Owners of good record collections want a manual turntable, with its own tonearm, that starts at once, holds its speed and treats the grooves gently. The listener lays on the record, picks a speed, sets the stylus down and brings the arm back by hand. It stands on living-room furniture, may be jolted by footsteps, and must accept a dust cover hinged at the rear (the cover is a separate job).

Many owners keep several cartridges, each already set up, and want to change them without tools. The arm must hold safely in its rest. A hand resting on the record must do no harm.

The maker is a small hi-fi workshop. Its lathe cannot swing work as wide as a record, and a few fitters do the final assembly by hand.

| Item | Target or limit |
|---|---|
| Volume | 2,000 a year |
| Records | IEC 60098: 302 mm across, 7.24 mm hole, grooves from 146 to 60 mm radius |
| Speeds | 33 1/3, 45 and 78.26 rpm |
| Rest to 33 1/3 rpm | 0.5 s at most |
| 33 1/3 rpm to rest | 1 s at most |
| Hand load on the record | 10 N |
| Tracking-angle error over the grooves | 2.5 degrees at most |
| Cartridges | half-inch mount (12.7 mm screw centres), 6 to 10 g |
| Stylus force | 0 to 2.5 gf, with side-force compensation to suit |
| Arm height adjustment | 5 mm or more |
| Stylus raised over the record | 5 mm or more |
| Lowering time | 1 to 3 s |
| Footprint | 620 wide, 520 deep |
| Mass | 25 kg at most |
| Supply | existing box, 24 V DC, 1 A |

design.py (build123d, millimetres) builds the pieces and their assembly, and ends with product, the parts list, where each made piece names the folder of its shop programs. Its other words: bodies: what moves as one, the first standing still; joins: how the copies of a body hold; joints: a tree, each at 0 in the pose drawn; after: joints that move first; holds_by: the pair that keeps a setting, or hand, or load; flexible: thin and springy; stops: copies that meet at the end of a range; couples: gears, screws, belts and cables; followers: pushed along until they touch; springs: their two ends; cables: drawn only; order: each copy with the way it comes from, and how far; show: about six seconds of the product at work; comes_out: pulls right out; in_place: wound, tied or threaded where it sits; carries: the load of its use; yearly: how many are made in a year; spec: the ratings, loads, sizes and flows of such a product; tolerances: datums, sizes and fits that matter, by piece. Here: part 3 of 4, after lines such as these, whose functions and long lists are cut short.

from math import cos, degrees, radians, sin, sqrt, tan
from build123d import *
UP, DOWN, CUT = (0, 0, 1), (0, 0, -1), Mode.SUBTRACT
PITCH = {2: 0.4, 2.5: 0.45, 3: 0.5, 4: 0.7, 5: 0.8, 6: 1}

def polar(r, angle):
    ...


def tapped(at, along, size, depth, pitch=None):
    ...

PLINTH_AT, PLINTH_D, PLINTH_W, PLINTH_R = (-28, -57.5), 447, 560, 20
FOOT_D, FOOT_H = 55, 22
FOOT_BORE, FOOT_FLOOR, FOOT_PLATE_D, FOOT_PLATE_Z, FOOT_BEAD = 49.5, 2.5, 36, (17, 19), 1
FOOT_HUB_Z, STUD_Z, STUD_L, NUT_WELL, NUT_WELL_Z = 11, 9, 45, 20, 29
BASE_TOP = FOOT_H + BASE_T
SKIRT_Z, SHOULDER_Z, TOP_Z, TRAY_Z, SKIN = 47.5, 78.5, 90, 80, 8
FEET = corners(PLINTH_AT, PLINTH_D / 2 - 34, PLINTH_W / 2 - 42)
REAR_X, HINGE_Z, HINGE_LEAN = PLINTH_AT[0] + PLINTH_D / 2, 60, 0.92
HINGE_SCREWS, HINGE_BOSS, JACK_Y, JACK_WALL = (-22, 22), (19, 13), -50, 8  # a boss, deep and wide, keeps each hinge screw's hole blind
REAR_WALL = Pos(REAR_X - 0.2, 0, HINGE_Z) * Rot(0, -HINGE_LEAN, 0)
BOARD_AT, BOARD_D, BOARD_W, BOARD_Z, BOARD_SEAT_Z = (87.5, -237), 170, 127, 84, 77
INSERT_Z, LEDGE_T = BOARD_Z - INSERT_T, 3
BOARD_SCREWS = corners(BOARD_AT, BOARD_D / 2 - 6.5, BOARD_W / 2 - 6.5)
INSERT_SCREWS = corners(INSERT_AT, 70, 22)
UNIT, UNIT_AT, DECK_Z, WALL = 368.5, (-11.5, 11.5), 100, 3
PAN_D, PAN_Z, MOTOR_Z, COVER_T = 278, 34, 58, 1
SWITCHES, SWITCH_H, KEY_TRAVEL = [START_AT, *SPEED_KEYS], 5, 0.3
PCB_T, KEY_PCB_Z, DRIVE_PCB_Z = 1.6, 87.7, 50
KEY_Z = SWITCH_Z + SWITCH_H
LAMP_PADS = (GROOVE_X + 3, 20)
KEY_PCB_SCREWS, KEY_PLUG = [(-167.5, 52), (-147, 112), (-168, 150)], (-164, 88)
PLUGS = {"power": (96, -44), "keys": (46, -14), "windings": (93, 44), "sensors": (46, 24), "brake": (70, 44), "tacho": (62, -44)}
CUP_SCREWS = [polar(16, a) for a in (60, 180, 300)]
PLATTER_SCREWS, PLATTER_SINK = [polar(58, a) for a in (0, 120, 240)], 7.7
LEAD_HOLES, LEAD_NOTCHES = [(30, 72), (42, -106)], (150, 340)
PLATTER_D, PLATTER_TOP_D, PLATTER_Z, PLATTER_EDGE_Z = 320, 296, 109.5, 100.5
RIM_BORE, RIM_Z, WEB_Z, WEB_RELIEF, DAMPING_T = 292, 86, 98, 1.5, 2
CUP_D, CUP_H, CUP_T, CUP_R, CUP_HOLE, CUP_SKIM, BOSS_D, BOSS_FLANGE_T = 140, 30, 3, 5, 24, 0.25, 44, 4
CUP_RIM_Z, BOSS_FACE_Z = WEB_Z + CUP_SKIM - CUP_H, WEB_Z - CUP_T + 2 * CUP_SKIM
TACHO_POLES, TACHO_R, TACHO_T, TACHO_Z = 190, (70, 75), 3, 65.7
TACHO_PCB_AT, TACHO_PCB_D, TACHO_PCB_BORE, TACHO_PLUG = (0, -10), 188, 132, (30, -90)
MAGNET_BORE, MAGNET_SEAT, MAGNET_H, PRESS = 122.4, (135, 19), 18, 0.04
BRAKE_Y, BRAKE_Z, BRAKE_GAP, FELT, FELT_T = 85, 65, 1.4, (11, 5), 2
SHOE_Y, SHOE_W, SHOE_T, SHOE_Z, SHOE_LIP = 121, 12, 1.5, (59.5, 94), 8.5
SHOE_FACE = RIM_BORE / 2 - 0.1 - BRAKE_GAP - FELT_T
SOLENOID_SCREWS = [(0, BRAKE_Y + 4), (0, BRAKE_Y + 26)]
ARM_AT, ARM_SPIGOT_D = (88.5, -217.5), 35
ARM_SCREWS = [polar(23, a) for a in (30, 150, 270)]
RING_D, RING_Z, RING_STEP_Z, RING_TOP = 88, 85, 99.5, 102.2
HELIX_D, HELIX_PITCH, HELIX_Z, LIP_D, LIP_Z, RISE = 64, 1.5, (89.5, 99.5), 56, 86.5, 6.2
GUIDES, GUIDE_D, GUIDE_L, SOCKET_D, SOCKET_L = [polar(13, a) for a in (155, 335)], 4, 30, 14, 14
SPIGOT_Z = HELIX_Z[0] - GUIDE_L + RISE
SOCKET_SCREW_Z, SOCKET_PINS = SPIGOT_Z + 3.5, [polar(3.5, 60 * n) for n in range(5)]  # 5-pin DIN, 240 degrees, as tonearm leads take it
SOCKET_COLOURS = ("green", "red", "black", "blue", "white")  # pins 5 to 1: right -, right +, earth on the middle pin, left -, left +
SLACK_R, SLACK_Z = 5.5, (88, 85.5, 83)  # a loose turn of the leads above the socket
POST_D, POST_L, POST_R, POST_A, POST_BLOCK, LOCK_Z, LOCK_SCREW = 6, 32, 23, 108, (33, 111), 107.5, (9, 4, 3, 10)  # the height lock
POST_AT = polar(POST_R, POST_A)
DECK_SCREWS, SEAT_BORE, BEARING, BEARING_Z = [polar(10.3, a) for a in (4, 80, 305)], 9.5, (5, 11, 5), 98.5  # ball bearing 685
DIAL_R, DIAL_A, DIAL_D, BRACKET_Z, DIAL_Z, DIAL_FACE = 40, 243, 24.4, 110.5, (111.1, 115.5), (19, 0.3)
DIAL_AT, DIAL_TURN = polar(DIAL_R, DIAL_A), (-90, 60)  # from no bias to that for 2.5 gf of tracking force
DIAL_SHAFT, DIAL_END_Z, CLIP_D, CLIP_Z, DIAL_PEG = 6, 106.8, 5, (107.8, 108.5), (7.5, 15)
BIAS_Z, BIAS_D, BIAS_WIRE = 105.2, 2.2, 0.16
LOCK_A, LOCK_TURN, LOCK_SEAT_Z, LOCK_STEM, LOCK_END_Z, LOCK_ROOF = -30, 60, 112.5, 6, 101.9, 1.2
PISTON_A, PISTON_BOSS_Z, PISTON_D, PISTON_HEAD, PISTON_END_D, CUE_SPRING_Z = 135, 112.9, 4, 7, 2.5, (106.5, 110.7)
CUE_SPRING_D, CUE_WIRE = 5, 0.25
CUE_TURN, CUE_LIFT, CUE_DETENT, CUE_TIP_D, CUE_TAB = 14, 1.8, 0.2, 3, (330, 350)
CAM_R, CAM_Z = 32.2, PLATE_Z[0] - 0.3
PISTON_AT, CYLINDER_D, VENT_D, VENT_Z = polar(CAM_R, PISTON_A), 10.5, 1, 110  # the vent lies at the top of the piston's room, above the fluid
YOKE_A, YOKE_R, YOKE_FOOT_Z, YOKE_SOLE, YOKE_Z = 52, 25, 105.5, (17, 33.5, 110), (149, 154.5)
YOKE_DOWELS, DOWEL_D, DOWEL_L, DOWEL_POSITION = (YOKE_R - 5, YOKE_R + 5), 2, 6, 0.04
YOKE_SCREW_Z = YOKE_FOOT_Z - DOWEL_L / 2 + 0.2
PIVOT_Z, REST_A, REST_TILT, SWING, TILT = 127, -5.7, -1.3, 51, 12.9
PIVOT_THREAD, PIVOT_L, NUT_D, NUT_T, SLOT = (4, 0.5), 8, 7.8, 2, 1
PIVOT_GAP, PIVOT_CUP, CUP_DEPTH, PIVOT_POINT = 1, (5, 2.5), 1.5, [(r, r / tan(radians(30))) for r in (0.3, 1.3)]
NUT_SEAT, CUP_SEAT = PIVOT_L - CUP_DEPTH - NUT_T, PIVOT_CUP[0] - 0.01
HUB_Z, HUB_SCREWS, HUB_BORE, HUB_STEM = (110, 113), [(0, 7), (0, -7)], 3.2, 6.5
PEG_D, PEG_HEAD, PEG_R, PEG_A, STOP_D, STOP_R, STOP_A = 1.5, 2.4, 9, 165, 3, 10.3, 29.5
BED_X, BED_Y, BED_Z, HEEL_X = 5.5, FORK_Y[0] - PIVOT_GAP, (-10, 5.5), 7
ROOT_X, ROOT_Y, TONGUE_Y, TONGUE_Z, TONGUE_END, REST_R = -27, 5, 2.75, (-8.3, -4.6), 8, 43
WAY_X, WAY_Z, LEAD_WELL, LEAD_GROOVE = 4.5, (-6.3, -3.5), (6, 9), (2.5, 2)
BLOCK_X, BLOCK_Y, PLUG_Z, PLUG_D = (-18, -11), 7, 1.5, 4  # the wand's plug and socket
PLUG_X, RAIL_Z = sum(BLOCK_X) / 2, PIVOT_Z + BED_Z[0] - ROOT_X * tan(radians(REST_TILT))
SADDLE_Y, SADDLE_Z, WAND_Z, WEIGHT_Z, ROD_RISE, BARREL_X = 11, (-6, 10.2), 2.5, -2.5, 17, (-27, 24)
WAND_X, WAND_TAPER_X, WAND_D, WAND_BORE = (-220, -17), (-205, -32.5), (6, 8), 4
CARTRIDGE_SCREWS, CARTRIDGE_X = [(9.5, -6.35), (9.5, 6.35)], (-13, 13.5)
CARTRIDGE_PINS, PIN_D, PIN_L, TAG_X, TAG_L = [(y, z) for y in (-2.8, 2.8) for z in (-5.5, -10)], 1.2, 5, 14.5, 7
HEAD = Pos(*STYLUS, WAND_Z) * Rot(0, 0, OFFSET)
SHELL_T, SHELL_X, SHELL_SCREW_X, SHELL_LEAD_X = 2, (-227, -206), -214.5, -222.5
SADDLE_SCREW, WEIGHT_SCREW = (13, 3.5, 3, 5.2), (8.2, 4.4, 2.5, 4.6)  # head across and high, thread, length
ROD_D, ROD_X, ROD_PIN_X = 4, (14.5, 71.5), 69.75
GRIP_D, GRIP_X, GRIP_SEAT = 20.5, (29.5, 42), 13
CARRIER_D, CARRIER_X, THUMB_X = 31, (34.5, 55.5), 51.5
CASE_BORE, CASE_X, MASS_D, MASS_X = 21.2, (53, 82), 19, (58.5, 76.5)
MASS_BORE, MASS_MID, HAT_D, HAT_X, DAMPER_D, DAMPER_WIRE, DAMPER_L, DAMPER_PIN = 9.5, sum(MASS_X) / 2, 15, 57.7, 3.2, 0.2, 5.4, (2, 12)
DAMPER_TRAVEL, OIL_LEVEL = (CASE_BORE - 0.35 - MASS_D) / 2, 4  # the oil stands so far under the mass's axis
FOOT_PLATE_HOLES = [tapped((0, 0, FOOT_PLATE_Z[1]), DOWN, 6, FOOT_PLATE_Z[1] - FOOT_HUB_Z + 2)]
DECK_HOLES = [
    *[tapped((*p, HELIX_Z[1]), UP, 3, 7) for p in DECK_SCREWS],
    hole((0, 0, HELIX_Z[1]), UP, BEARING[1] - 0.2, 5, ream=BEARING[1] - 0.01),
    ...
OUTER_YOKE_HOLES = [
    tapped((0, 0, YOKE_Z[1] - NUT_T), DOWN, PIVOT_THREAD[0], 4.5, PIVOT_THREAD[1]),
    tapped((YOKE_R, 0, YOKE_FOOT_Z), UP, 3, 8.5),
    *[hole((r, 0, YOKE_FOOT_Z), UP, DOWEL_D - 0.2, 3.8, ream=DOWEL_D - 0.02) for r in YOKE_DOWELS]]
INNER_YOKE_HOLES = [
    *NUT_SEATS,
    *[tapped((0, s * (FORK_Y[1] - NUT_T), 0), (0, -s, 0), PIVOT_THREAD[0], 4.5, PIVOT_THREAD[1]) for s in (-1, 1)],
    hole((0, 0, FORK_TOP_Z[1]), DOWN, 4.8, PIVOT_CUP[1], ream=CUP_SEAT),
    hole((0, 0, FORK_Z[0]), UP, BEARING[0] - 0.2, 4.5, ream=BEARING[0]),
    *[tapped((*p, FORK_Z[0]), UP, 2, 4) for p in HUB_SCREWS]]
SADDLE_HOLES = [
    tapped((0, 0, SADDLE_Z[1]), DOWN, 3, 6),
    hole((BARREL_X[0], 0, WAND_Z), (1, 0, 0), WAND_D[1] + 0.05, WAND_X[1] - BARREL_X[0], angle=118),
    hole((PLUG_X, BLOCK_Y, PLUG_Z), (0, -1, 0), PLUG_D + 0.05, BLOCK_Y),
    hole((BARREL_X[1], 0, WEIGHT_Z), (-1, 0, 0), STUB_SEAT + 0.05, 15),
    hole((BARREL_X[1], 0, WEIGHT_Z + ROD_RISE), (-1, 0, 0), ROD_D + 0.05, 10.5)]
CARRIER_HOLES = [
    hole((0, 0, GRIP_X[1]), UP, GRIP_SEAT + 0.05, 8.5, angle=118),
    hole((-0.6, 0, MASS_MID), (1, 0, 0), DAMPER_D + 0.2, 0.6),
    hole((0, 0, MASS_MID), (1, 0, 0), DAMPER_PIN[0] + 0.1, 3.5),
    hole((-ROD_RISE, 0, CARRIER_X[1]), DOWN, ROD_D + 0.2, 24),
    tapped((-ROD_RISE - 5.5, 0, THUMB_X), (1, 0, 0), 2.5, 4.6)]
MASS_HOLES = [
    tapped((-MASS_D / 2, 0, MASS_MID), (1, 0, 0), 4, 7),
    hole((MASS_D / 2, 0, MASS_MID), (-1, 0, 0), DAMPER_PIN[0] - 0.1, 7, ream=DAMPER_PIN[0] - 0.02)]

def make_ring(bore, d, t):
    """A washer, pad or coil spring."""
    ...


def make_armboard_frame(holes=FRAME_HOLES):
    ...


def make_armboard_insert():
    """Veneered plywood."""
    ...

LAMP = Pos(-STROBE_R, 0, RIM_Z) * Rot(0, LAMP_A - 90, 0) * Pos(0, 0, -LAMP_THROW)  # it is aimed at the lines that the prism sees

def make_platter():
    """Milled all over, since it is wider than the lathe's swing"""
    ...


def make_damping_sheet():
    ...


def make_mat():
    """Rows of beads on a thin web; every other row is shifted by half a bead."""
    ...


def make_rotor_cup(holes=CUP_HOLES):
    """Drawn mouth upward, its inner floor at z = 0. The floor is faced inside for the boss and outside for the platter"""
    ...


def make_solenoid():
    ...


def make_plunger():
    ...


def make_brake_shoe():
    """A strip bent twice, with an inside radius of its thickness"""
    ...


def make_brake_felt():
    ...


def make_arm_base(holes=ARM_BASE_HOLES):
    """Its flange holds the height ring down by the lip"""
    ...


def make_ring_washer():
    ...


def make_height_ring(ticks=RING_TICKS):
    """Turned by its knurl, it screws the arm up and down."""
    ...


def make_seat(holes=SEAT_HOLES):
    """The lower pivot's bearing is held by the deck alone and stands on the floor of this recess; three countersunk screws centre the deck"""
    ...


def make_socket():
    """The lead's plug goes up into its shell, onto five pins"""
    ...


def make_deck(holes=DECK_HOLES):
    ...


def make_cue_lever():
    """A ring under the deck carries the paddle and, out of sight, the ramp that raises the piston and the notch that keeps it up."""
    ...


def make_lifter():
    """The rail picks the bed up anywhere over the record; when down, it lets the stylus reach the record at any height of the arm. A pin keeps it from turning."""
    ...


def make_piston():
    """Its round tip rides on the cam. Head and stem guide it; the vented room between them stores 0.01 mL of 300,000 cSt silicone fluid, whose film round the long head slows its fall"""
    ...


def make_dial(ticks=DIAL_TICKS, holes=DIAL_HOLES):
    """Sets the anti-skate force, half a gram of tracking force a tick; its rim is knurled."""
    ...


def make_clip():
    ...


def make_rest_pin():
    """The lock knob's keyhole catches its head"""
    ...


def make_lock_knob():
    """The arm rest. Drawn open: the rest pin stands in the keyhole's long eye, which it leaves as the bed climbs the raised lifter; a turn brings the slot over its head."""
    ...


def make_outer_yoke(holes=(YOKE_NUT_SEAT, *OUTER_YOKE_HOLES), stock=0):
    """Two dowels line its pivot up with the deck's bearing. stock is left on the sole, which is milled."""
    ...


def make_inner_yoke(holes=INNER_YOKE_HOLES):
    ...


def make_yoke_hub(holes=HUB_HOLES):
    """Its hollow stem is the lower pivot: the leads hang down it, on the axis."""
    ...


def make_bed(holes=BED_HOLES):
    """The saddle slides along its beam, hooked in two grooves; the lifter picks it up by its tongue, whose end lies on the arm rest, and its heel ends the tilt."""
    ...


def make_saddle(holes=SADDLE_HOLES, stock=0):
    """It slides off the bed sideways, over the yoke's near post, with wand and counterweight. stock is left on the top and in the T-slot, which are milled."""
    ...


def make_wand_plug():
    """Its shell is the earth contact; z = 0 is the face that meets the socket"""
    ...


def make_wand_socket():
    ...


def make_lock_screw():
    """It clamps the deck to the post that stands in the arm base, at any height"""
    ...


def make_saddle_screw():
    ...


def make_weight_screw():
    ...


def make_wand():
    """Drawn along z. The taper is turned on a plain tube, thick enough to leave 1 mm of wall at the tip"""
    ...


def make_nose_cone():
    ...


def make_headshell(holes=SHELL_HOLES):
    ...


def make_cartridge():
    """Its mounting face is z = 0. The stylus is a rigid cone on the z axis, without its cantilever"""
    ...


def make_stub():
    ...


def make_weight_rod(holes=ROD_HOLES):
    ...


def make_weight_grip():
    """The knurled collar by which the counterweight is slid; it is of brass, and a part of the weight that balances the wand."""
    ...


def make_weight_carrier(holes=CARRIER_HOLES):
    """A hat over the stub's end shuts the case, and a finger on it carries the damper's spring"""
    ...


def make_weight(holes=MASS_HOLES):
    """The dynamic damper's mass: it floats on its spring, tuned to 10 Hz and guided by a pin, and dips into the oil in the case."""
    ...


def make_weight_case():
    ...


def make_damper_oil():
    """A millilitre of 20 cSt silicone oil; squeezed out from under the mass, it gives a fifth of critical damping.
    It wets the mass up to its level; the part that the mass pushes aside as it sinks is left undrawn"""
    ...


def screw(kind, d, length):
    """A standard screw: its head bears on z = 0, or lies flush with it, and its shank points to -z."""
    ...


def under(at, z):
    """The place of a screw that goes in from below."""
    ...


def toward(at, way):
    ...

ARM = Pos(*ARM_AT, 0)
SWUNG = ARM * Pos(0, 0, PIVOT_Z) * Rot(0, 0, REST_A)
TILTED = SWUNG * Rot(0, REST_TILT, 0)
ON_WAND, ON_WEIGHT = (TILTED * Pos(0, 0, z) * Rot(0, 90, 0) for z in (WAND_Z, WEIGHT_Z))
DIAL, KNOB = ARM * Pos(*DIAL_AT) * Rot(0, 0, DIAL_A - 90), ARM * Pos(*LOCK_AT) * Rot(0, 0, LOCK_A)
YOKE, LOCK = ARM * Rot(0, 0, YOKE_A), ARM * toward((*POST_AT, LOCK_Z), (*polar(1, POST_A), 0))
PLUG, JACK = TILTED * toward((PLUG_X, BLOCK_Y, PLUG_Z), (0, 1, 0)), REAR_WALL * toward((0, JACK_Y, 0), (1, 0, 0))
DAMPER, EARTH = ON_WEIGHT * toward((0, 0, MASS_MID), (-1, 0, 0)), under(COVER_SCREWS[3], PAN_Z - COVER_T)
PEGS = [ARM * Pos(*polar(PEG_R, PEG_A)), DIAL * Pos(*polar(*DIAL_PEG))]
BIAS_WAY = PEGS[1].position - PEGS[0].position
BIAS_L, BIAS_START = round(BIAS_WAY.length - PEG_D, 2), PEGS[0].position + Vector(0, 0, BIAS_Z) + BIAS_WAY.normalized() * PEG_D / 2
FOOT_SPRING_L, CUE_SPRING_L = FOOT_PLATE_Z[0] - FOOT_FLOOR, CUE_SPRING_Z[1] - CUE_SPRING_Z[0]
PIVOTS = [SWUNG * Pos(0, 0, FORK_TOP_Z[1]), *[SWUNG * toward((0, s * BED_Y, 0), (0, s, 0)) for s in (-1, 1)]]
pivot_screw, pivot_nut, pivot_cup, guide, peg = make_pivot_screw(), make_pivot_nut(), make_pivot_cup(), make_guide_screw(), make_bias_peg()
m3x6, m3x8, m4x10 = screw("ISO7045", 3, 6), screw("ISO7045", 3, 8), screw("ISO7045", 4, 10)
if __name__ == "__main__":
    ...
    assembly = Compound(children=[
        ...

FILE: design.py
        under((0, 0), BOSS_FACE_Z - CUP_SKIM) * make_rotor_cup(),  # Rotor cup-1

        *[under(at, BOSS_FACE_Z - BOSS_FLANGE_T) * m3x6 for at in CUP_SCREWS],  # Rotor screw

        under((0, 0), CUP_RIM_Z + MAGNET_SEAT[1]) * make_ring(MAGNET_BORE, MAGNET_SEAT[0] - 0.1, MAGNET_H),  # Ring magnet-1
        Pos(0, 0, CUP_RIM_Z) * make_ring(CUP_D + 0.1, 2 * TACHO_R[1], TACHO_T),  # Tacho magnet-1
        Pos() * make_platter(),  # Platter-1

        *[Pos(*at, PLATTER_Z - 0.49) * screw("ISO10642", 3, 14) for at in PLATTER_SCREWS],  # Platter screw
        Pos(0, 0, WEB_Z + WEB_RELIEF - DAMPING_T) * make_damping_sheet(),  # Damping sheet-1
        Pos(0, 0, PLATTER_Z) * make_mat(),  # Mat-1
        Pos() * make_solenoid(),  # Solenoid-1
        *[under(at, MOTOR_Z - WALL) * m3x6 for at in SOLENOID_SCREWS],  # Solenoid screw
        toward((0, SHOE_Y, BRAKE_Z), (0, -1, 0)) * make_plunger(),  # Plunger-1
        Pos() * make_brake_shoe(),  # Brake shoe-1
        toward((0, SHOE_Y + SHOE_T, BRAKE_Z), (0, 1, 0)) * m3x6,  # Shoe screw-1
        Pos(0, SHOE_FACE, RIM_Z + 2.5) * Rot(-90, 0, 0) * make_brake_felt(),  # Brake felt-1
        Pos() * make_armboard_frame(),  # Armboard frame-1
        Pos() * make_armboard_insert(),  # Armboard insert-1
        *[under(at, INSERT_Z - LEDGE_T + 0.1) * screw("WOOD", 3, 10) for at in INSERT_SCREWS],  # Insert screw
        *[Pos(*at, BOARD_Z - 5) * screw("ISO4762", 5, 14) for at in BOARD_SCREWS],  # Armboard screw
        ARM * make_arm_base(),  # Arm base-1
        *[ARM * under(at, INSERT_Z) * make_ring(3.2, 7, 0.5) for at in ARM_SCREWS],  # Arm washer
        *[ARM * under(at, INSERT_Z - 0.5) * screw("ISO4762", 3, 14) for at in ARM_SCREWS],  # Arm screw
        ARM * Pos(0, 0, SPIGOT_Z) * make_socket(),  # Output socket-1
        ARM * toward((0, 0.075 - SOCKET_D / 2 - 10, SOCKET_SCREW_Z), (0, -1, 0)) * screw("ISO4026", 3, 10),  # Socket screw-1
        ARM * Pos(*POST_AT, BOARD_Z) * make_ring(0, POST_D, POST_L),  # Lock post-1
        ARM * Pos(0, 0, BOARD_Z) * make_ring_washer(),  # Ring washer-1
        ARM * make_height_ring(),  # Height ring-1
        ARM * make_seat(),  # Seat-1
        *[ARM * under(at, HELIX_Z[0]) * guide for at in GUIDES],  # Guide screw
        ARM * make_deck(),  # Deck-1
        *[ARM * under(at, HELIX_Z[0] + 0.19) * screw("ISO10642", 3, 16) for at in DECK_SCREWS],  # Deck screw
        ARM * Pos(0, 0, BEARING_Z) * make_ring(7, *BEARING[1:]),  # Bearing outer ring-1
        ARM * Pos(0, 0, BEARING_Z) * make_ring(BEARING[0], 6.9, BEARING[2]),  # Bearing inner ring-1
        LOCK * Pos(0, 0, POST_D / 2 + LOCK_SCREW[3]) * make_lock_screw(),  # Lock screw-1
        KNOB * make_lock_knob(),  # Lock knob-1
        KNOB * under((0, 0), LOCK_END_Z) * make_ring(3.2, 9, 0.8),  # Knob washer-1
        KNOB * under((0, 0), LOCK_END_Z - 0.8) * screw("TAPPING", 2.9, 9.5),  # Knob screw-1
        ARM * make_cue_lever(),  # Cue lever-1
        ARM * make_lifter(),  # Lifter-1
        ARM * Pos(*PISTON_AT) * make_piston(),  # Piston-1
        ARM * Pos(*PISTON_AT, CUE_SPRING_Z[0]) * make_ring(CUE_SPRING_D - 2 * CUE_WIRE, CUE_SPRING_D, CUE_SPRING_L),  # Cue spring-1
        DIAL * make_dial(),  # Dial-1
        *[place * make_ring(6.4, 12, 0.8) for place in (DIAL * Pos(0, 0, BRACKET_Z), KNOB * Pos(0, 0, LOCK_END_Z))],  # Wave washer
        DIAL * Pos(0, 0, CLIP_Z[0]) * Rot(0, 0, 90) * make_clip(),  # Dial clip-1
        *[place * peg for place in PEGS],  # Bias peg
        toward(BIAS_START, BIAS_WAY) * make_ring(BIAS_D - 2 * BIAS_WIRE, BIAS_D, BIAS_L),  # Bias spring-1
        YOKE * make_outer_yoke(),  # Outer yoke-1
        YOKE * under((YOKE_R, 0), YOKE_SCREW_Z) * screw("ISO4762", 3, 10),  # Yoke screw-1
        *[YOKE * Pos(r, 0, YOKE_SCREW_Z) * make_ring(0, DOWEL_D, DOWEL_L) for r in YOKE_DOWELS],  # Yoke dowel
        *[place * pivot_cup for place in PIVOTS],  # Pivot cup
        *[place * Pos(0, 0, -CUP_DEPTH) * pivot_screw for place in PIVOTS],  # Pivot screw
        *[place * Pos(0, 0, NUT_SEAT) * pivot_nut for place in PIVOTS],  # Pivot nut
        SWUNG * make_inner_yoke(),  # Inner yoke-1
        ARM * Rot(0, 0, REST_A) * make_yoke_hub(),  # Yoke hub-1
        *[SWUNG * under(at, HUB_Z[0] - PIVOT_Z) * screw("ISO4762", 2, 6) for at in HUB_SCREWS],  # Hub screw
        ARM * under(polar(STOP_R, STOP_A), HUB_Z[1]) * make_ring(0, STOP_D, 6),  # Stop pin-1
        TILTED * make_bed(),  # Bed-1
        TILTED * Pos(-REST_R, 0) * make_rest_pin(),  # Rest pin-1
        PLUG * make_wand_socket(),  # Wand socket-1
        PLUG * make_wand_plug(),  # Wand plug-1
        TILTED * make_saddle(),  # Saddle-1
        TILTED * Pos(0, 0, BED_Z[1] + SADDLE_SCREW[3]) * make_saddle_screw(),  # Saddle screw-1
        ON_WAND * make_wand(),  # Wand-1
        ON_WAND * make_nose_cone(),  # Nose cone-1
        TILTED * make_headshell(),  # Headshell-1
        TILTED * under((SHELL_SCREW_X, 0), WAND_Z - WAND_D[0] / 2 - 5) * screw("ISO4026", 2.5, 5),  # Headshell screw-1
        TILTED * HEAD * make_cartridge(),  # Cartridge-1
        *[TILTED * HEAD * Pos(*at, SHELL_T) * screw("ISO7380", 2.5, 6) for at in CARTRIDGE_SCREWS],  # Cartridge screw
        *[TILTED * HEAD * toward((TAG_X, *at), (1, 0, 0)) * make_ring(PIN_D - 0.03, 1.8, TAG_L) for at in CARTRIDGE_PINS],  # Cartridge tag
        ON_WEIGHT * make_stub(),  # Stub-1
        ON_WEIGHT * Pos(-ROD_RISE, 0) * make_weight_rod(),  # Weight rod-1
        ON_WEIGHT * toward((-ROD_RISE, -3, ROD_PIN_X), (0, 1, 0)) * make_ring(0.9, 1.58, 6),  # Rod pin-1
        ON_WEIGHT * make_weight_grip(),  # Weight grip-1
        ON_WEIGHT * make_weight_carrier(),  # Weight carrier-1
        ON_WEIGHT * make_weight(),  # Weight-1
        DAMPER * make_ring(DAMPER_D - 2 * DAMPER_WIRE, DAMPER_D, DAMPER_L),  # Damper spring-1
        DAMPER * Pos(0, 0, DAMPER_L + 4) * screw("ISO4026", 4, 4),  # Damper screw-1
        DAMPER * Pos(0, 0, 0.3 - MASS_D / 2) * make_ring(0, *DAMPER_PIN),  # Damper pin-1
        ON_WEIGHT * make_weight_case(),  # Weight case-1
        ON_WEIGHT * make_damper_oil(),  # Damper oil-1
        ON_WEIGHT * toward((-ROD_RISE - ROD_D / 2 - 4.6, 0, THUMB_X), (-1, 0, 0)) * make_weight_screw(),  # Weight screw-1
    ])


def made(folder, material, finish, **more):
    return dict(folder=folder, material=material, finish=finish, **more)


def copies(name, count):
    return [f"{name}-{n + 1}" for n in range(count)]


def point(place, *at):
    return [round(v, 3) for v in (place * Pos(*at)).position]


def way(place, *along):
    return [round(v, 5) for v in (place * Pos(*along)).position - place.position]


def put(names, source=UP, travel=30):
    return {"put": [names] if isinstance(names, str) else names, "from": list(source), "travel": travel}


def thread(male, d, pitch, start, end):
    return {"male": male, "d": d, "pitch": pitch, "from": list(start), "to": list(end)}


def thumb_thread(d, length):
    return thread(True, d, PITCH[d], (0, 0, -length), (0, 0, -1))


def threads(holes):
    return [thread(False, h["tap"], h["pitch"], h["at"], Vector(h["at"]) + Vector(h["along"]) * h["tap_depth"]) for h in holes if "tap" in h]


def wand_lead(n, colour):
    """Four leads run from the tags on the cartridge's pins through the wand to its plug."""
    (dx, dy), head = polar(0.45, 90 * n + 45), TILTED * HEAD
    return {"d": 0.5, "finish": colour + " plastic", "through": [
        ["wand", point(head, TAG_X + TAG_L, *CARTRIDGE_PINS[n]), way(head, 1, 0, 0)], ["wand", point(TILTED, SHELL_LEAD_X + dx, dy, WAND_Z - 5), OVER],
        *[["wand", point(TILTED, x, dy, WAND_Z + dx), REAR] for x in (WAND_X[0], WAND_X[1] - 1)], ["wand", point(PLUG, dx, dy, -4), FAR]]}


def pillar_lead(n, colour):
    """Four leads and the earth run from the bed's socket to the point where the pivot axes cross, and hang slack from there through the hollow pivot.
    A loose turn in the arm base lets the arm rise, and the output socket come out of its bore to be soldered."""
    (a, b), groove, level = polar(0.3, 72 * n), Vector(-PLUG_X, -BED_Y).normalized(), BED_Z[0] + LEAD_GROOVE[1] / 2
    return {"d": 0.3, "finish": colour + " plastic", "through": [
        ["arm", point(TILTED, PLUG_X + a, BED_Y, PLUG_Z + b), FAR], ["arm", point(TILTED, PLUG_X + a, BED_Y + 1.5 + b, -4), BELOW],
        *[["arm", point(TILTED, a - groove.X * r, -groove.Y * r, level - b), way(TILTED, *groove)] for r in (19, 4)],
        ["arm", point(TILTED, a - groove.X * 2.2, b - groove.Y * 2.2, -4), OVER], ["arm", point(TILTED, a, b, -3), BELOW],
        *[["yoke", point(ARM, a, b, z), DOWN] for z in (HUB_Z[1] + 2.5, BEARING_Z)], ["deck", point(ARM, *polar(3.2, 60 * n + 120), HELIX_Z[0] + 1), DOWN],
        *[["frame", point(ARM, *polar(SLACK_R, 60 * n - 120 * k), z), [*polar(1, 60 * n - 120 * k - 90), -0.2]] for k, z in enumerate(SLACK_Z)],
        ["frame", point(ARM, *SOCKET_PINS[n], SPIGOT_Z + SOCKET_L), DOWN]]}


def lead(d, colour, *through):
    return {"d": d, "finish": colour + " plastic", "through": [["frame", at, along] for at, along in through]}


def from_plug(name, goal, dx=0):
    """Down out of a plug on the drive board, and along the bottom cover until just short of the goal."""
    start, end = Vector(*PLUGS[name], PAN_Z + 4) + Vector(dx, 0), Vector(*goal, PAN_Z + 4) + Vector(dx, 0)
    along = (end - start).normalized()
    return [(list(start + Vector(0, 0, 4.5)), DOWN), *[(list(at), list(along)) for at in (start + along * 5, end - along * 7)]]


def through_floor(name, at, dx=0):
    return from_plug(name, at, dx) + [((at[0] + dx, at[1], z), UP) for z in (PAN_Z + 12, MOTOR_Z)]


def out_of_pan(angle, side=0):
    """Through a notch in the pan's rim, and up between the pan and the base."""
    return [((*polar(PAN_D / 2 - 2, angle + side), PAN_Z + 4), (*polar(1, angle), 0)), ((*polar(PAN_D / 2 + 6, angle + side), BASE_TOP + 3), UP)]


ALLOY, DIE_CAST, BRASS, STEEL = "aluminium 6061-T6", "aluminium A380", "brass C360", "steel DC01"
SATIN, SILVER, BLACK, COATED, ANODISED = "#b9b09e paint", "#b4b4b2 paint", "#1b1b1d plastic", "#202022 paint", "#202022 aluminium"
FRONT, REAR, NEAR, FAR = (way(TILTED, *v) for v in ((-1, 0, 0), (1, 0, 0), (0, -1, 0), (0, 1, 0)))
OVER, BELOW = way(TILTED, *UP), way(TILTED, *DOWN)
KEYS = ["start", "speed 33", "speed 45", "speed 78"]
KEY_COPIES = ["Start key-1", *copies("Speed key", 3)]
RING_TURN = 360 * RISE / HELIX_PITCH
WEIGHT_TRAVEL = [BARREL_X[1] - GRIP_X[0], ROD_PIN_X - 0.75 - CARRIER_X[1]]
LEVELS, COLOURS = [f"level {n}" for n in (1, 2, 3, 4)], ("red", "green", "white", "blue")
LEVEL_TURN, SADDLE_TURN = 360 * (FOOT_PLATE_Z[1] + FOOT_BEAD - FOOT_H), 1120

product = {
    "name": "Direct-drive turntable",
    "yearly": 2000,
    "pieces": {
        "Plinth": made("plinth", "bakelite", "#0b0c0f plastic"),
        "Base": made("base", "plywood", "rosewood"),
        "Foot": made("foot", "rubber NR", "black rubber"),
        "Foot plate": made("foot_plate", "zinc", "zinc", threads=threads(FOOT_PLATE_HOLES)),
        "Foot spring": made("foot_spring", "spring steel", "blackened steel"),
        "Chassis": made("chassis", DIE_CAST, SILVER),
        "Bottom cover": made("bottom_cover", STEEL, COATED),
        "Brake cover": made("brake_cover", STEEL, COATED),
        "Start key": made("start_key", "ABS", "chrome"),
        "Speed key": made("speed_key", "PC", "#4a4448 plastic"),
        "Trim strip": made("trim_strip", "acrylic", "#4a4448 plastic"),
        "Badge": made("badge", "aluminium 5052-H32", "#77777c paint"),
        "Strobe prism": made("strobe_prism", "acrylic", "clear"),
        "Key board": made("key_board", "FR4", "green plastic"),
        "Drive board": made("drive_board", "FR4", "green plastic"),
        "Tacho board": made("tacho_board", "FR4", "green plastic"),
        "Bearing housing": made("bearing_housing", ALLOY, "aluminium"),
        "Thrust pad": made("thrust_pad", "acetal (POM)", "white plastic"),
        "Spindle": made("spindle", "stainless steel 420", "stainless steel"),

        "Rotor boss": made("rotor_boss", ALLOY, "aluminium"),
        "Rotor cup": made("rotor_cup", STEEL, "zinc steel"),
        "Platter": made("platter", "aluminium A356", "aluminium"),
        "Damping sheet": made("damping_sheet", "rubber", "black rubber"),

        "Mat": made("mat", "rubber", "#45423f rubber"),
        "Brake shoe": made("brake_shoe", STEEL, "zinc steel"),
        "Brake felt": made("brake_felt", "felt", "white felt"),
        "Armboard frame": made("armboard_frame", DIE_CAST, SILVER),
        "Armboard insert": made("armboard_insert", "plywood", "mahogany"),
        "Arm base": made("arm_base", BRASS, "brass"),
        "Ring washer": made("ring_washer", "acetal (POM)", BLACK),
        "Height ring": made("height_ring", ALLOY, ANODISED, threads=[thread(False, HELIX_D, HELIX_PITCH, (0, 0, HELIX_Z[1] - 0.2), (0, 0, HELIX_Z[0]))]),
        "Seat": made("seat", BRASS, "brass", threads=[thread(True, HELIX_D, HELIX_PITCH, (0, 0, HELIX_Z[0]), (0, 0, HELIX_Z[1]))]),
        "Deck": made("deck", "zinc", SATIN, threads=threads(DECK_HOLES)),
        "Lock screw": made("lock_screw", BRASS, "nickel", threads=[thumb_thread(*LOCK_SCREW[2:])]),
        "Lock knob": made("lock_knob", "ABS", "#484f57 plastic"),
        "Cue lever": made("cue_lever", "zinc", COATED),
        "Lifter": made("lifter", "ABS", BLACK),
        "Piston": made("piston", "stainless steel 303", "stainless steel"),
        "Cue spring": made("cue_spring", "stainless steel 304", "stainless steel"),
        "Dial": made("dial", BRASS, "nickel"),
        "Bias spring": made("bias_spring", "stainless steel 304", "stainless steel"),
        "Bias peg": made("bias_peg", BRASS, "brass"),
        "Outer yoke": made("outer_yoke", "zinc", SATIN, threads=threads(OUTER_YOKE_HOLES)),
        "Inner yoke": made("inner_yoke", "zinc", SATIN, threads=threads(INNER_YOKE_HOLES)),
        "Yoke hub": made("yoke_hub", ALLOY, ANODISED),
        "Pivot screw": made("pivot_screw", "stainless steel 420", "stainless steel", threads=[thread(True, *PIVOT_THREAD, (0, 0, 2.75), (0, 0, PIVOT_L))]),
        "Pivot nut": made("pivot_nut", BRASS, "nickel", threads=[thread(False, *PIVOT_THREAD, (0, 0, 0), (0, 0, NUT_T))]),
        "Bed": made("bed", ALLOY, ANODISED),
        "Rest pin": made("rest_pin", BRASS, "brass"),
        "Saddle": made("saddle", DIE_CAST, SATIN, threads=threads(SADDLE_HOLES)),
        "Saddle screw": made("saddle_screw", BRASS, "nickel", threads=[thumb_thread(*SADDLE_SCREW[2:])]),
        "Wand": made("wand", "titanium grade 2", "#cbb9a6 titanium"),
        "Nose cone": made("nose_cone", "ABS", BLACK),
        "Headshell": made("headshell", "PA6-GF30", BLACK),
        "Stub": made("stub", ALLOY, "aluminium"),
        "Weight rod": made("weight_rod", "stainless steel 303", "stainless steel"),
        "Weight grip": made("weight_grip", BRASS, "nickel"),
        "Weight carrier": made("weight_carrier", DIE_CAST, COATED, threads=threads(CARRIER_HOLES)),
        "Weight": made("weight", BRASS, "nickel", threads=threads(MASS_HOLES)),
        "Damper spring": made("damper_spring", "stainless steel 304", "stainless steel"),
        "Weight case": made("weight_case", "acrylic", "clear"),
        "Weight screw": made("weight_screw", BRASS, "nickel", threads=[thumb_thread(*WEIGHT_SCREW[2:])]),
        "Ballast": {"bought": "stone-filled casting resin, poured", "finish": "dark grey plastic", "material": "resin", "grams": 7400},
        "Damper oil": {"bought": "silicone oil 20 cSt, 1 mL, poured", "finish": "clear", "material": "silicone oil", "grams": 0.95},
        "Cover hinge": {"bought": "dust cover hinge socket 76", "finish": BLACK, "material": "PA6", "grams": 40},
        # Stator and ring magnet are the two halves of one bought motor, which drives across its air gap
        "Stator": {"bought": "frameless torque motor, wound stator 121 with Hall sensors, 24 V 16 W 0.6 N m", "finish": "copper", "material": "steel", "grams": 900},
        "Ring magnet": {"bought": "ferrite ring magnet 134.9 x 122.4 x 18, 20 poles", "finish": "dark grey paint", "material": "ferrite", "grams": 200},
        "Tacho magnet": {"bought": "bonded ferrite encoder ring 150 x 140.1 x 3, 190 poles on its face", "finish": "dark grey paint", "material": "ferrite", "grams": 25},
        "Sleeve": {"bought": "oil-filled sintered bronze bush ISO 2795 12 x 18 x 30", "finish": "bronze", "material": "sintered bronze", "grams": 28},
        "Solenoid": {"bought": "push solenoid 24 V 2 W with return spring", "finish": "zinc steel", "material": "steel", "grams": 32,
                     "threads": threads([tapped((*at, MOTOR_Z), UP, 3, 3.6) for at in SOLENOID_SCREWS])},
        "Plunger": {"bought": "push solenoid 24 V 2 W with return spring", "finish": "steel", "material": "steel", "grams": 6, "threads": threads([tapped((0, 0, 0), UP, 3, 6)])},
        "Switch": {"bought": "tactile switch 6 x 6 x 5", "finish": BLACK, "material": "PA6", "grams": 0.3},
        "Switch button": {"bought": "tactile switch 6 x 6 x 5", "finish": BLACK, "material": "PA6", "grams": 0.1},
        "Clamp diode": {"bought": "clamp diode TO-263, 175 C", "finish": BLACK, "material": "PA6", "grams": 1.5},
        "Cartridge": {"bought": "phono cartridge, half-inch mount, wooden body", "finish": "rosewood", "material": "rosewood", "grams": 8,
                      "threads": threads([tapped((*at, 0), DOWN, 2.5, 6) for at in CARTRIDGE_SCREWS])},
        "Cartridge tag": {"bought": "split push-on tag for 1.2 pins", "finish": "gold", "material": "phosphor bronze", "grams": 0.04},
        "Output socket": {"bought": "5-pin DIN tonearm connector, male, metal shell", "finish": "nickel", "material": "brass", "grams": 4},
        "Wand plug": {"bought": "miniature round plug 4 mm, four contacts and earthed shell", "finish": "gold", "material": "brass", "grams": 0.3},
        "Wand socket": {"bought": "miniature round socket 4 mm, four contacts and earthed shell", "finish": "gold", "material": "brass", "grams": 0.3},
        "Earth tag": {"bought": "solder tag M3", "finish": "tin", "material": "brass", "grams": 0.3},
        "Knob washer": {"bought": "wide washer 3.2 x 9 x 0.8", "finish": "zinc steel", "material": "steel", "grams": 0.3},
        "Pivot cup": {"bought": "pivot ball bearing 5 x 2.5", "finish": "steel", "material": "steel", "grams": 0.3},
        "Guide screw": {"bought": f"shoulder screw {GUIDE_D} x {GUIDE_L}, M3", "finish": "steel", "material": "steel", "grams": 4, "threads": [thread(True, 3, 0.5, (0, 0, 0), (0, 0, -5.5))]},
        "Rod pin": {"bought": "slotted spring pin ISO 8752 1.5 x 6", "finish": "steel", "material": "spring steel", "grams": 0.06},
        "Wave washer": {"bought": "wave washer 6.4 x 12 x 0.15, 1.2 high when free, 8 N", "finish": "steel", "material": "spring steel", "grams": 0.1, "flexible": True},
        "Armboard screw": {"bought": "ISO4762 M5x14", "finish": "blackened steel"},
        **{name: {"bought": size} for name, size in {
            "Foot stud": "ROD M6x45", "Foot washer": "ISO7089 M6", "Foot nut": "ISO4032 M6", "Hinge screw": "ISO7045 M5x14", "Mount washer": "ISO7089 M5",
            "Mount screw": "ISO4762 M5x25", "Cover screw": "ISO7045 M3x8", "Earth screw": "ISO7045 M3x8", "Power socket": "JACK 5.5x2.1",
            "Brake cover screw": "ISO7045 M3x6", "Key board screw": "ISO7045 M3x6", "Drive board screw": "ISO7045 M3x8", "Tacho screw": "ISO7045 M3x8",
            "Motor screw": "ISO7045 M4x10", "Sealing washer": "NYLON M3", "Retaining screw": "ISO4762 M3x8", "Stator screw": "ISO4762 M3x12",
            "Rotor screw": "ISO7045 M3x6", "Platter screw": "ISO10642 M3x14", "Solenoid screw": "ISO7045 M3x6", "Shoe screw": "ISO7045 M3x6",
            "Insert screw": "WOOD 3x10", "Arm washer": "ISO7089 M3", "Arm screw": "ISO4762 M3x14", "Lock post": "ISO2338 6x32", "Deck screw": "ISO10642 M3x16",
            "Bearing outer ring": "BEARING 685", "Bearing inner ring": "BEARING 685", "Socket screw": "ISO4026 M3x10", "Knob screw": "TAPPING 2.9x9.5",
            "Dial clip": "DIN6799 5", "Yoke screw": "ISO4762 M3x10", "Yoke dowel": "ISO2338 2x6", "Hub screw": "ISO4762 M2x6", "Stop pin": "ISO2338 3x6",
            "Headshell screw": "ISO4026 M2.5x5", "Cartridge screw": "ISO7380 M2.5x6", "Damper screw": "ISO4026 M4x4", "Damper pin": "ISO2338 2x12", "Strobe lamp": "LED 3"}.items()}},
    "bodies": {
        "frame": ["Plinth-1"],
        **{level: [f"{name}-{n + 1}" for name in ("Foot", "Foot plate", "Foot spring")] for n, level in enumerate(LEVELS)},
        "platter": ["Platter-1", "Mat-1", "Damping sheet-1", "Spindle-1", "Rotor boss-1", "Rotor cup-1", "Ring magnet-1", "Tacho magnet-1",
                    *copies("Rotor screw", 3), *copies("Platter screw", 3)],
        **{key: [cap, f"Switch button-{n + 1}"] for n, (key, cap) in enumerate(zip(KEYS, KEY_COPIES))},
        "brake": ["Plunger-1", "Brake shoe-1", "Shoe screw-1", "Brake felt-1"],
        "ring": ["Height ring-1"],
        "deck": ["Seat-1", "Deck-1", *copies("Guide screw", 2), *copies("Deck screw", 3), "Bearing outer ring-1", "Outer yoke-1", "Yoke screw-1", *copies("Yoke dowel", 2),
                 *copies("Wave washer", 2), "Cue spring-1", "Bias spring-1", "Pivot screw-1", "Pivot nut-1"],
        "lock": ["Lock screw-1"],
        "knob": ["Lock knob-1", "Knob washer-1", "Knob screw-1"],
        "lever": ["Cue lever-1"],
        "lifter": ["Lifter-1", "Piston-1"],
        "dial": ["Dial-1", "Dial clip-1", "Bias peg-2"],
        "yoke": ["Inner yoke-1", "Yoke hub-1", *copies("Hub screw", 2), "Bearing inner ring-1", "Stop pin-1", "Bias peg-1", "Pivot cup-1",
                 "Pivot screw-2", "Pivot screw-3", "Pivot nut-2", "Pivot nut-3"],
        "arm": ["Bed-1", "Pivot cup-2", "Pivot cup-3", "Rest pin-1", "Wand socket-1"],
        "wand": ["Saddle-1", "Wand plug-1", "Wand-1", "Nose cone-1", "Headshell-1", "Headshell screw-1", "Cartridge-1", *copies("Cartridge screw", 2),
                 *copies("Cartridge tag", 4), "Stub-1", "Weight rod-1", "Rod pin-1"],
        "saddle screw": ["Saddle screw-1"],
        "weight": ["Weight grip-1", "Weight carrier-1", "Weight case-1", "Damper oil-1", "Damper spring-1"],
        "damper": ["Weight-1", "Damper screw-1", "Damper pin-1"],
        "weight screw": ["Weight screw-1"]},
    "joins": [
        *[[f"Foot-{n}", f"Foot plate-{n}", "glue"] for n in (1, 2, 3, 4)],
        *[[name, "Key board-1", "solder"] for name in copies("Switch", 4)],
        ["Clamp diode-1", "Drive board-1", "solder"],
        # Wand and plug are bonded into the saddle's bare bores with conductive epoxy, which earths the wand
        # The headshell's set screw is only nipped up, to keep it level while its glue sets
        *[[a + "-1", b + "-1", "glue"] for a, b in (
            ("Ballast", "Plinth"), ("Trim strip", "Chassis"), ("Badge", "Chassis"), ("Strobe prism", "Chassis"), ("Strobe lamp", "Strobe prism"), ("Ring magnet", "Rotor cup"),
            ("Tacho magnet", "Rotor cup"), ("Damping sheet", "Platter"), ("Brake felt", "Brake shoe"), ("Wand", "Saddle"), ("Wand plug", "Saddle"),
            ("Nose cone", "Wand"), ("Headshell", "Wand"), ("Stub", "Saddle"), ("Weight rod", "Saddle"), ("Weight grip", "Weight carrier"),
            ("Weight case", "Weight carrier"), ("Piston", "Lifter"), ("Bias peg", "Yoke hub"), ("Bearing inner ring", "Yoke hub"), ("Rest pin", "Bed"), ("Wand socket", "Bed"))],
        ["Bias peg-2", "Dial-1", "glue"],
        ["Damper screw-1", "Weight-1", "glue"],  # with thread-locking fluid, once the mass floats in the middle of its case
        *[[a + "-1", b + "-1", "press"] for a, b in (
            ("Sleeve", "Bearing housing"), ("Spindle", "Rotor boss"), ("Lock post", "Arm base"), ("Bearing outer ring", "Deck"), ("Stop pin", "Yoke hub"),
            ("Rod pin", "Weight rod"), ("Damper pin", "Weight"))],
        *[[tag, "Cartridge-1", "press"] for tag in copies("Cartridge tag", 4)],
        *[[dowel, "Outer yoke-1", "press"] for dowel in copies("Yoke dowel", 2)],
        *[[cup, seat, "press"] for cup, seat in zip(copies("Pivot cup", 3), ("Inner yoke-1", "Bed-1", "Bed-1"))],
        *[[key, button, "rests"] for key, button in zip(KEY_COPIES, copies("Switch button", 4))],
        ["Mat-1", "Platter-1", "rests"]],
    "joints": [
        {"name": "spin", "type": "hinge", "on": "frame", "moves": "platter", "at": [0, 0, RIM_Z], "axis": DOWN},
        *[{"name": level, "type": "screw", "on": "frame", "moves": level, "at": [*at, FOOT_HUB_Z], "axis": DOWN, "pitch": PITCH[6], "range": [LEVEL_TURN, 3600],
           "comes_out": True} for level, at in zip(LEVELS, FEET)],
        *[{"name": key, "type": "slide", "on": "frame", "moves": key, "at": [*at, KEY_Z], "axis": DOWN, "range": [0, KEY_TRAVEL],
           "holds_by": [f"Switch-{n + 1}", f"Switch button-{n + 1}"]} for n, (key, at) in enumerate(zip(KEYS, SWITCHES))],
        # The reversed drive stops the platter; the shoe helps, and then steadies it. Without power the platter coasts
        {"name": "brake", "type": "slide", "on": "frame", "moves": "brake", "at": [0, SHOE_Y, BRAKE_Z], "axis": [0, 1, 0], "range": [0, BRAKE_GAP]},
        {"name": "height", "type": "hinge", "on": "frame", "moves": "ring", "at": [*ARM_AT, RING_Z], "axis": DOWN, "range": [0, RING_TURN],
         "after": {"lock": 180}, "holds_by": ["Lock screw-1", "Lock post-1"]},
        {"name": "rise", "type": "slide", "on": "frame", "moves": "deck", "at": [*ARM_AT, HELIX_Z[0]], "axis": UP, "range": [0, RISE]},
        {"name": "lock", "type": "screw", "on": "deck", "moves": "lock", "at": point(LOCK, 0, 0, 0), "axis": way(LOCK, *UP), "pitch": PITCH[3], "range": [0, 5040], "comes_out": True},
        {"name": "rest", "type": "hinge", "on": "deck", "moves": "knob", "at": point(KNOB, 0, 0, LOCK_SEAT_Z), "axis": DOWN, "range": [0, LOCK_TURN],
         "holds_by": ["Wave washer-2", "Knob washer-1"]},
        {"name": "cue", "type": "hinge", "on": "deck", "moves": "lever", "at": [*ARM_AT, CAM_Z], "axis": UP, "range": [0, CUE_TURN], "holds_by": ["Piston-1", "Cue lever-1"]},
        {"name": "lift", "type": "slide", "on": "deck", "moves": "lifter", "at": point(ARM, *PISTON_AT, PISTON_BOSS_Z), "axis": UP, "range": [0, CUE_LIFT]},
        {"name": "bias", "type": "hinge", "on": "deck", "moves": "dial", "at": point(DIAL, 0, 0, BRACKET_Z), "axis": UP, "range": DIAL_TURN, "holds_by": ["Wave washer-1", "Dial-1"]},
        {"name": "swing", "type": "hinge", "on": "deck", "moves": "yoke", "at": [*ARM_AT, PIVOT_Z], "axis": DOWN, "range": [0, SWING], "after": {"cue": CUE_TURN}, "holds_by": "hand"},
        {"name": "tilt", "type": "hinge", "on": "yoke", "moves": "arm", "at": [*ARM_AT, PIVOT_Z], "axis": FAR, "range": [0, TILT]},
        {"name": "exchange", "type": "slide", "on": "arm", "moves": "wand", "at": point(TILTED, 0, 0, 0), "axis": NEAR, "range": [0, 35], "comes_out": True,
         "after": {"rest": LOCK_TURN, "saddle lock": 180}, "holds_by": ["Saddle screw-1", "Bed-1"]},
        {"name": "saddle lock", "type": "screw", "on": "wand", "moves": "saddle screw", "at": point(TILTED, 0, 0, SADDLE_Z[1]), "axis": OVER, "pitch": PITCH[3], "range": [0, SADDLE_TURN]},
        {"name": "balance", "type": "slide", "on": "wand", "moves": "weight", "at": point(ON_WEIGHT, 0, 0, GRIP_X[1]), "axis": REAR, "range": WEIGHT_TRAVEL,
         "after": {"clamp": 180}, "holds_by": ["Weight screw-1", "Weight rod-1"]},
        {"name": "damper", "type": "slide", "on": "weight", "moves": "damper", "at": point(DAMPER, 0, 0, 0), "axis": OVER, "range": [-DAMPER_TRAVEL, DAMPER_TRAVEL]},
        {"name": "clamp", "type": "screw", "on": "weight", "moves": "weight screw", "at": point(ON_WEIGHT, -ROD_RISE, 0, THUMB_X), "axis": OVER, "pitch": PITCH[2.5],
         "range": [0, 3600], "comes_out": True}],
    "stops": [
        *[{"joint": level, "at": LEVEL_TURN, "between": [foot, "Base-1"]} for level, foot in zip(LEVELS, copies("Foot", 4))],
        {"joint": "brake", "at": BRAKE_GAP, "between": ["Brake felt-1", "Platter-1"]},
        {"joint": "rise", "at": 0, "between": ["Seat-1", "Arm base-1"]},
        {"joint": "rise", "at": RISE, "between": ["Guide screw-1", "Arm base-1"]},
        *[{"joint": joint, "at": at, "between": [piece, "Deck-1"]} for joint, piece, ends in (
            ("rest", "Lock knob-1", (0, LOCK_TURN)), ("cue", "Cue lever-1", (0, CUE_TURN)), ("bias", "Bias peg-2", DIAL_TURN), ("swing", "Stop pin-1", (0, SWING))) for at in ends],
        {"joint": "tilt", "at": 0, "between": ["Bed-1", "Lock knob-1"]},
        {"joint": "tilt", "at": TILT, "between": ["Bed-1", "Inner yoke-1"]},
        {"joint": "exchange", "at": 0, "between": ["Saddle-1", "Bed-1"]},
        {"joint": "saddle lock", "at": SADDLE_TURN, "between": ["Saddle screw-1", "Inner yoke-1"]},
        {"joint": "balance", "at": WEIGHT_TRAVEL[0], "between": ["Weight grip-1", "Saddle-1"]},
        {"joint": "balance", "at": WEIGHT_TRAVEL[1], "between": ["Weight carrier-1", "Rod pin-1"]},
        *[{"joint": "damper", "at": side * DAMPER_TRAVEL, "between": ["Weight-1", "Weight case-1"]} for side in (-1, 1)]],
    "couples": [{"follows": "rise", "drive": "height", "ratio": HELIX_PITCH / 360, "between": ["Seat-1", "Height ring-1"]}],
    "followers": [
        {"joint": "lift", "between": ["Piston-1", "Cue lever-1"], "toward": -1},
        {"joint": "tilt", "between": ["Bed-1", "Lifter-1"], "toward": -1}],
    "springs": [
        {"copy": "Cue spring-1", "from": ["lifter", point(ARM, *PISTON_AT, CUE_SPRING_Z[0])], "to": ["deck", point(ARM, *PISTON_AT, CUE_SPRING_Z[1])]},
        {"copy": "Damper spring-1", "from": ["weight", point(DAMPER, 0, 0, 0)], "to": ["damper", point(DAMPER, 0, 0, DAMPER_L)]},
        {"copy": "Bias spring-1", "from": ["yoke", list(BIAS_START)], "to": ["dial", list(BIAS_START + BIAS_WAY.normalized() * BIAS_L)]}],

    "cables": [
        *[wand_lead(n, colour) for n, colour in enumerate(COLOURS)],
        # The phono lead that plugs into the output socket, with the arm's earth, is left out
        *[pillar_lead(n, colour) for n, colour in enumerate(SOCKET_COLOURS)],
        # The power socket takes the plug of the 24 V supply, which has the mains switch and is left out; a lead of several cores is drawn as one
        *[lead(1.3, colour, *from_plug("power", polar(PAN_D / 2, LEAD_NOTCHES[1]), side)[:2], *out_of_pan(LEAD_NOTCHES[1], side),
               (point(REAR_WALL, -13, JACK_Y + 2 * side, 0), (1, 0, 0))) for colour, side in (("red", -1), ("black", 1))],
        lead(3, "grey", *through_floor("windings", LEAD_HOLES[0], -3), ((21, 56, 62), (-0.4, -1, 0)), ((18, 48, 66.5), UP)),
        lead(3, "grey", *through_floor("sensors", LEAD_HOLES[0]), ((26, 54, 62), (-0.3, -1, 0)), ((24, 46, 66.5), UP)),
        lead(2, "grey", *through_floor("brake", LEAD_HOLES[0], 3), ((24, 84, 62), (-1, 1, 0)), ((8, BRAKE_Y + 5, BRAKE_Z - 2), (-1, 0, 0))),
        lead(2, "grey", *through_floor("tacho", LEAD_HOLES[1]), ((*LEAD_HOLES[1], TACHO_Z + 8), UP), ((*TACHO_PLUG, TACHO_Z + PCB_T + 6), DOWN)),
        lead(3, "grey", *from_plug("keys", (24, 44)), *out_of_pan(LEAD_NOTCHES[0]), ((*KEY_PLUG, KEY_PCB_Z - 6), UP)),
        *[lead(0.8, colour, (point(LAMP, 0, dy, -4), DOWN), ((-146, 6 + dy, 61), (-1, 1, 0)), ((-168.5, LAMP_PADS[1] + 1.5 + dy, TRAY_Z - 8), (-1, 0, 0.5)),
               ((LAMP_PADS[0] + dy, LAMP_PADS[1], KEY_PCB_Z), UP)) for colour, dy in (("black", -1.27), ("red", 1.27))],
        # The earth lead from the chassis, and so from bearing, platter and circuit, to the amplifier
        lead(1.8, "black", (point(EARTH, 10, 0, 0.4), DOWN), ((125, -105, 12), (1, -0.4, 0)), ((REAR_X, -135, 10), (1, 0, 0)),
             ((REAR_X + 15, -128, 55), UP), ((REAR_X + 15, -156, 87), (0, -1, 0)), ((REAR_X + 15, -188, 55), DOWN), ((REAR_X + 8, -150, 0.9), (0, 1, 0)))],
    # The dowel holes of deck and outer yoke are held to close positions, so that both dowels go in
    "tolerances": {
        "Deck": {"datums": [[*polar(YOKE_R + 7.5, YOKE_A), YOKE_FOOT_Z], [BEARING[1] / 2, 0, HELIX_Z[1] + 1]],
                 "features": [{"at": [*polar(r, YOKE_A), YOKE_FOOT_Z - 1], "size": "H7", "position": DOWEL_POSITION} for r in YOKE_DOWELS]},
        "Outer yoke": {"datums": [[YOKE_R + 7.5, 0, YOKE_FOOT_Z], [PIVOT_THREAD[0] / 2, 0, YOKE_Z[0] + 1]],
                       "features": [{"at": [r, 0, YOKE_FOOT_Z + 1], "position": DOWEL_POSITION} for r in YOKE_DOWELS]}},
    "carries": [{"on": ["Mat-1"], "newtons": 10}],
    "spec": {"volts": 24, "watts": 20, "size": [None, PLINTH_W, None], "work": [{"drive": "spin", "by": "motor", "out": "spin", "travel": 360, "newtons": 590, "rated": 600}]},
    "order": [
        put("Plinth-1"), {"put": ["Ballast-1"], "in_place": "poured"}, put("Power socket-1", way(JACK, *UP)), put(copies("Foot stud", 4), DOWN),
        {"group": "motor unit", "steps": [
            put("Chassis-1"), put(["Trim strip-1", "Badge-1"]),
            {"group": "strobe", "steps": [put("Strobe prism-1"), put("Strobe lamp-1", way(LAMP, *DOWN))]},
            put("@strobe", DOWN, 70), put(KEY_COPIES, DOWN, 70),
            {"group": "key panel", "steps": [put("Key board-1"), *[put([f"Switch-{n}", f"Switch button-{n}"]) for n in (1, 2, 3, 4)]]},
            put("@key panel", DOWN, 70), put(copies("Key board screw", 3), DOWN, 70), put("Tacho board-1", UP, 50), put(copies("Tacho screw", 3), UP, 50),
            {"group": "motor", "steps": [
                put("Bearing housing-1"), put("Thrust pad-1", UP, 50), put("Sleeve-1", UP, 40), put("Stator-1"), put(copies("Stator screw", 3)),
                {"group": "rotor", "steps": [
                    put("Spindle-1"), put("Rotor boss-1", UP, 45), put("Rotor cup-1", UP, 60), put(copies("Rotor screw", 3), DOWN, 60),
                    put(["Ring magnet-1", "Tacho magnet-1"], DOWN, 50)]},
                put("@rotor", UP, 50), put("Sealing washer-1", (0, -1, 0), 70), put("Retaining screw-1", (0, -1, 0), 70)]},
            put("@motor", UP, 70), put(copies("Motor screw", 3), DOWN, 40),
            {"group": "brake unit", "steps": [put(["Solenoid-1", "Plunger-1"]), put("Brake shoe-1", (0, 1, 0)), put("Shoe screw-1", (0, 1, 0)), put("Brake felt-1", (0, 1, 0))]},
            put("@brake unit", UP, 70), put(copies("Solenoid screw", 2), DOWN, 40), put("Brake cover-1", UP, 50), put(copies("Brake cover screw", 3), UP, 50),
            {"group": "drive panel", "steps": [put("Drive board-1"), put("Clamp diode-1", DOWN)]},
            put("@drive panel", DOWN), put(copies("Drive board screw", 4), DOWN),
            put("Bottom cover-1", DOWN), put(copies("Cover screw", 3), DOWN), put("Earth tag-1", DOWN), put("Earth screw-1", DOWN)]},
        put("@motor unit", UP, 70), put(copies("Mount washer", 5), DOWN, 50), put(copies("Mount screw", 5), DOWN, 90),
        put("Base-1", DOWN, 50), put(copies("Foot washer", 4), DOWN), put(copies("Foot nut", 4), DOWN),
        {"group": "feet", "steps": [put(copies("Foot", 4)), put(copies("Foot spring", 4)), put(copies("Foot plate", 4))]}, put("@feet", DOWN),
        put(copies("Cover hinge", 2), (1, 0, 0)), put(copies("Hinge screw", 4), (1, 0, 0)),
        {"group": "damped platter", "steps": [put("Platter-1"), put("Damping sheet-1", DOWN)]},
        put("@damped platter", UP, 50), put(copies("Platter screw", 3), UP, 40), put("Mat-1"),
        {"group": "armboard", "steps": [
            put("Armboard frame-1"), put("Armboard insert-1"), put(copies("Insert screw", 4), DOWN), put("Ring washer-1"), put("Height ring-1"),
            {"group": "pillar", "steps": [put("Arm base-1"), put("Lock post-1")]},
            put("@pillar", UP, 40), put(copies("Arm washer", 3), DOWN), put(copies("Arm screw", 3), DOWN),
            {"group": "tonearm", "steps": [
                put("Deck-1"), put(["Bearing outer ring-1", "Bearing inner ring-1"], DOWN),
                {"group": "anti-skate dial", "steps": [put("Dial-1"), put(["Bias peg-2", "Wave washer-1"], DOWN)]},
                put("@anti-skate dial"), {"put": ["Dial clip-1"], "path": [way(DIAL, 0, -9, 0), [0, 0, -20]]},
                put("Lock knob-1"), put("Wave washer-2", DOWN), put("Knob washer-1", DOWN), put("Knob screw-1", DOWN),
                put("Cue spring-1", DOWN), put("Piston-1", DOWN), put("Lifter-1"),
                {"group": "gimbal", "steps": [
                    put("Inner yoke-1"), put("Pivot cup-1"),
                    {"group": "hub", "steps": [put("Yoke hub-1"), put("Bias peg-1", DOWN), put("Stop pin-1")]},
                    put("@hub", DOWN), put(copies("Hub screw", 2), DOWN),
                    {"group": "bed", "steps": [put("Bed-1"), put("Rest pin-1", BELOW), put("Pivot cup-2", NEAR), put(["Pivot cup-3", "Wand socket-1"], FAR)]},
                    put("@bed", FRONT), put("Pivot screw-2", NEAR), put("Pivot screw-3", FAR), put("Pivot nut-2", NEAR), put("Pivot nut-3", FAR)]},
                put("@gimbal"),
                {"group": "outer yoke", "steps": [put("Outer yoke-1"), put(copies("Yoke dowel", 2), DOWN)]},
                {"put": ["@outer yoke"], "path": [[0, 0, DOWEL_L / 2 + 1], way(YOKE, 60, 0, 0)]}, put("Yoke screw-1", DOWN),
                # The anti-skate spring is hooked on both pegs from below, with the dial at zero, before the seat shuts the deck
                put("Bias spring-1", DOWN), put("Cue lever-1", DOWN, 60), put("Seat-1", DOWN), put(copies("Deck screw", 3), DOWN), put("Pivot screw-1"), put("Pivot nut-1")]},
            put("@tonearm", UP, 40), put(copies("Guide screw", 2), DOWN, 40), put("Lock screw-1", way(LOCK, *UP)), put("Output socket-1", DOWN), put("Socket screw-1", (0, -1, 0))]},
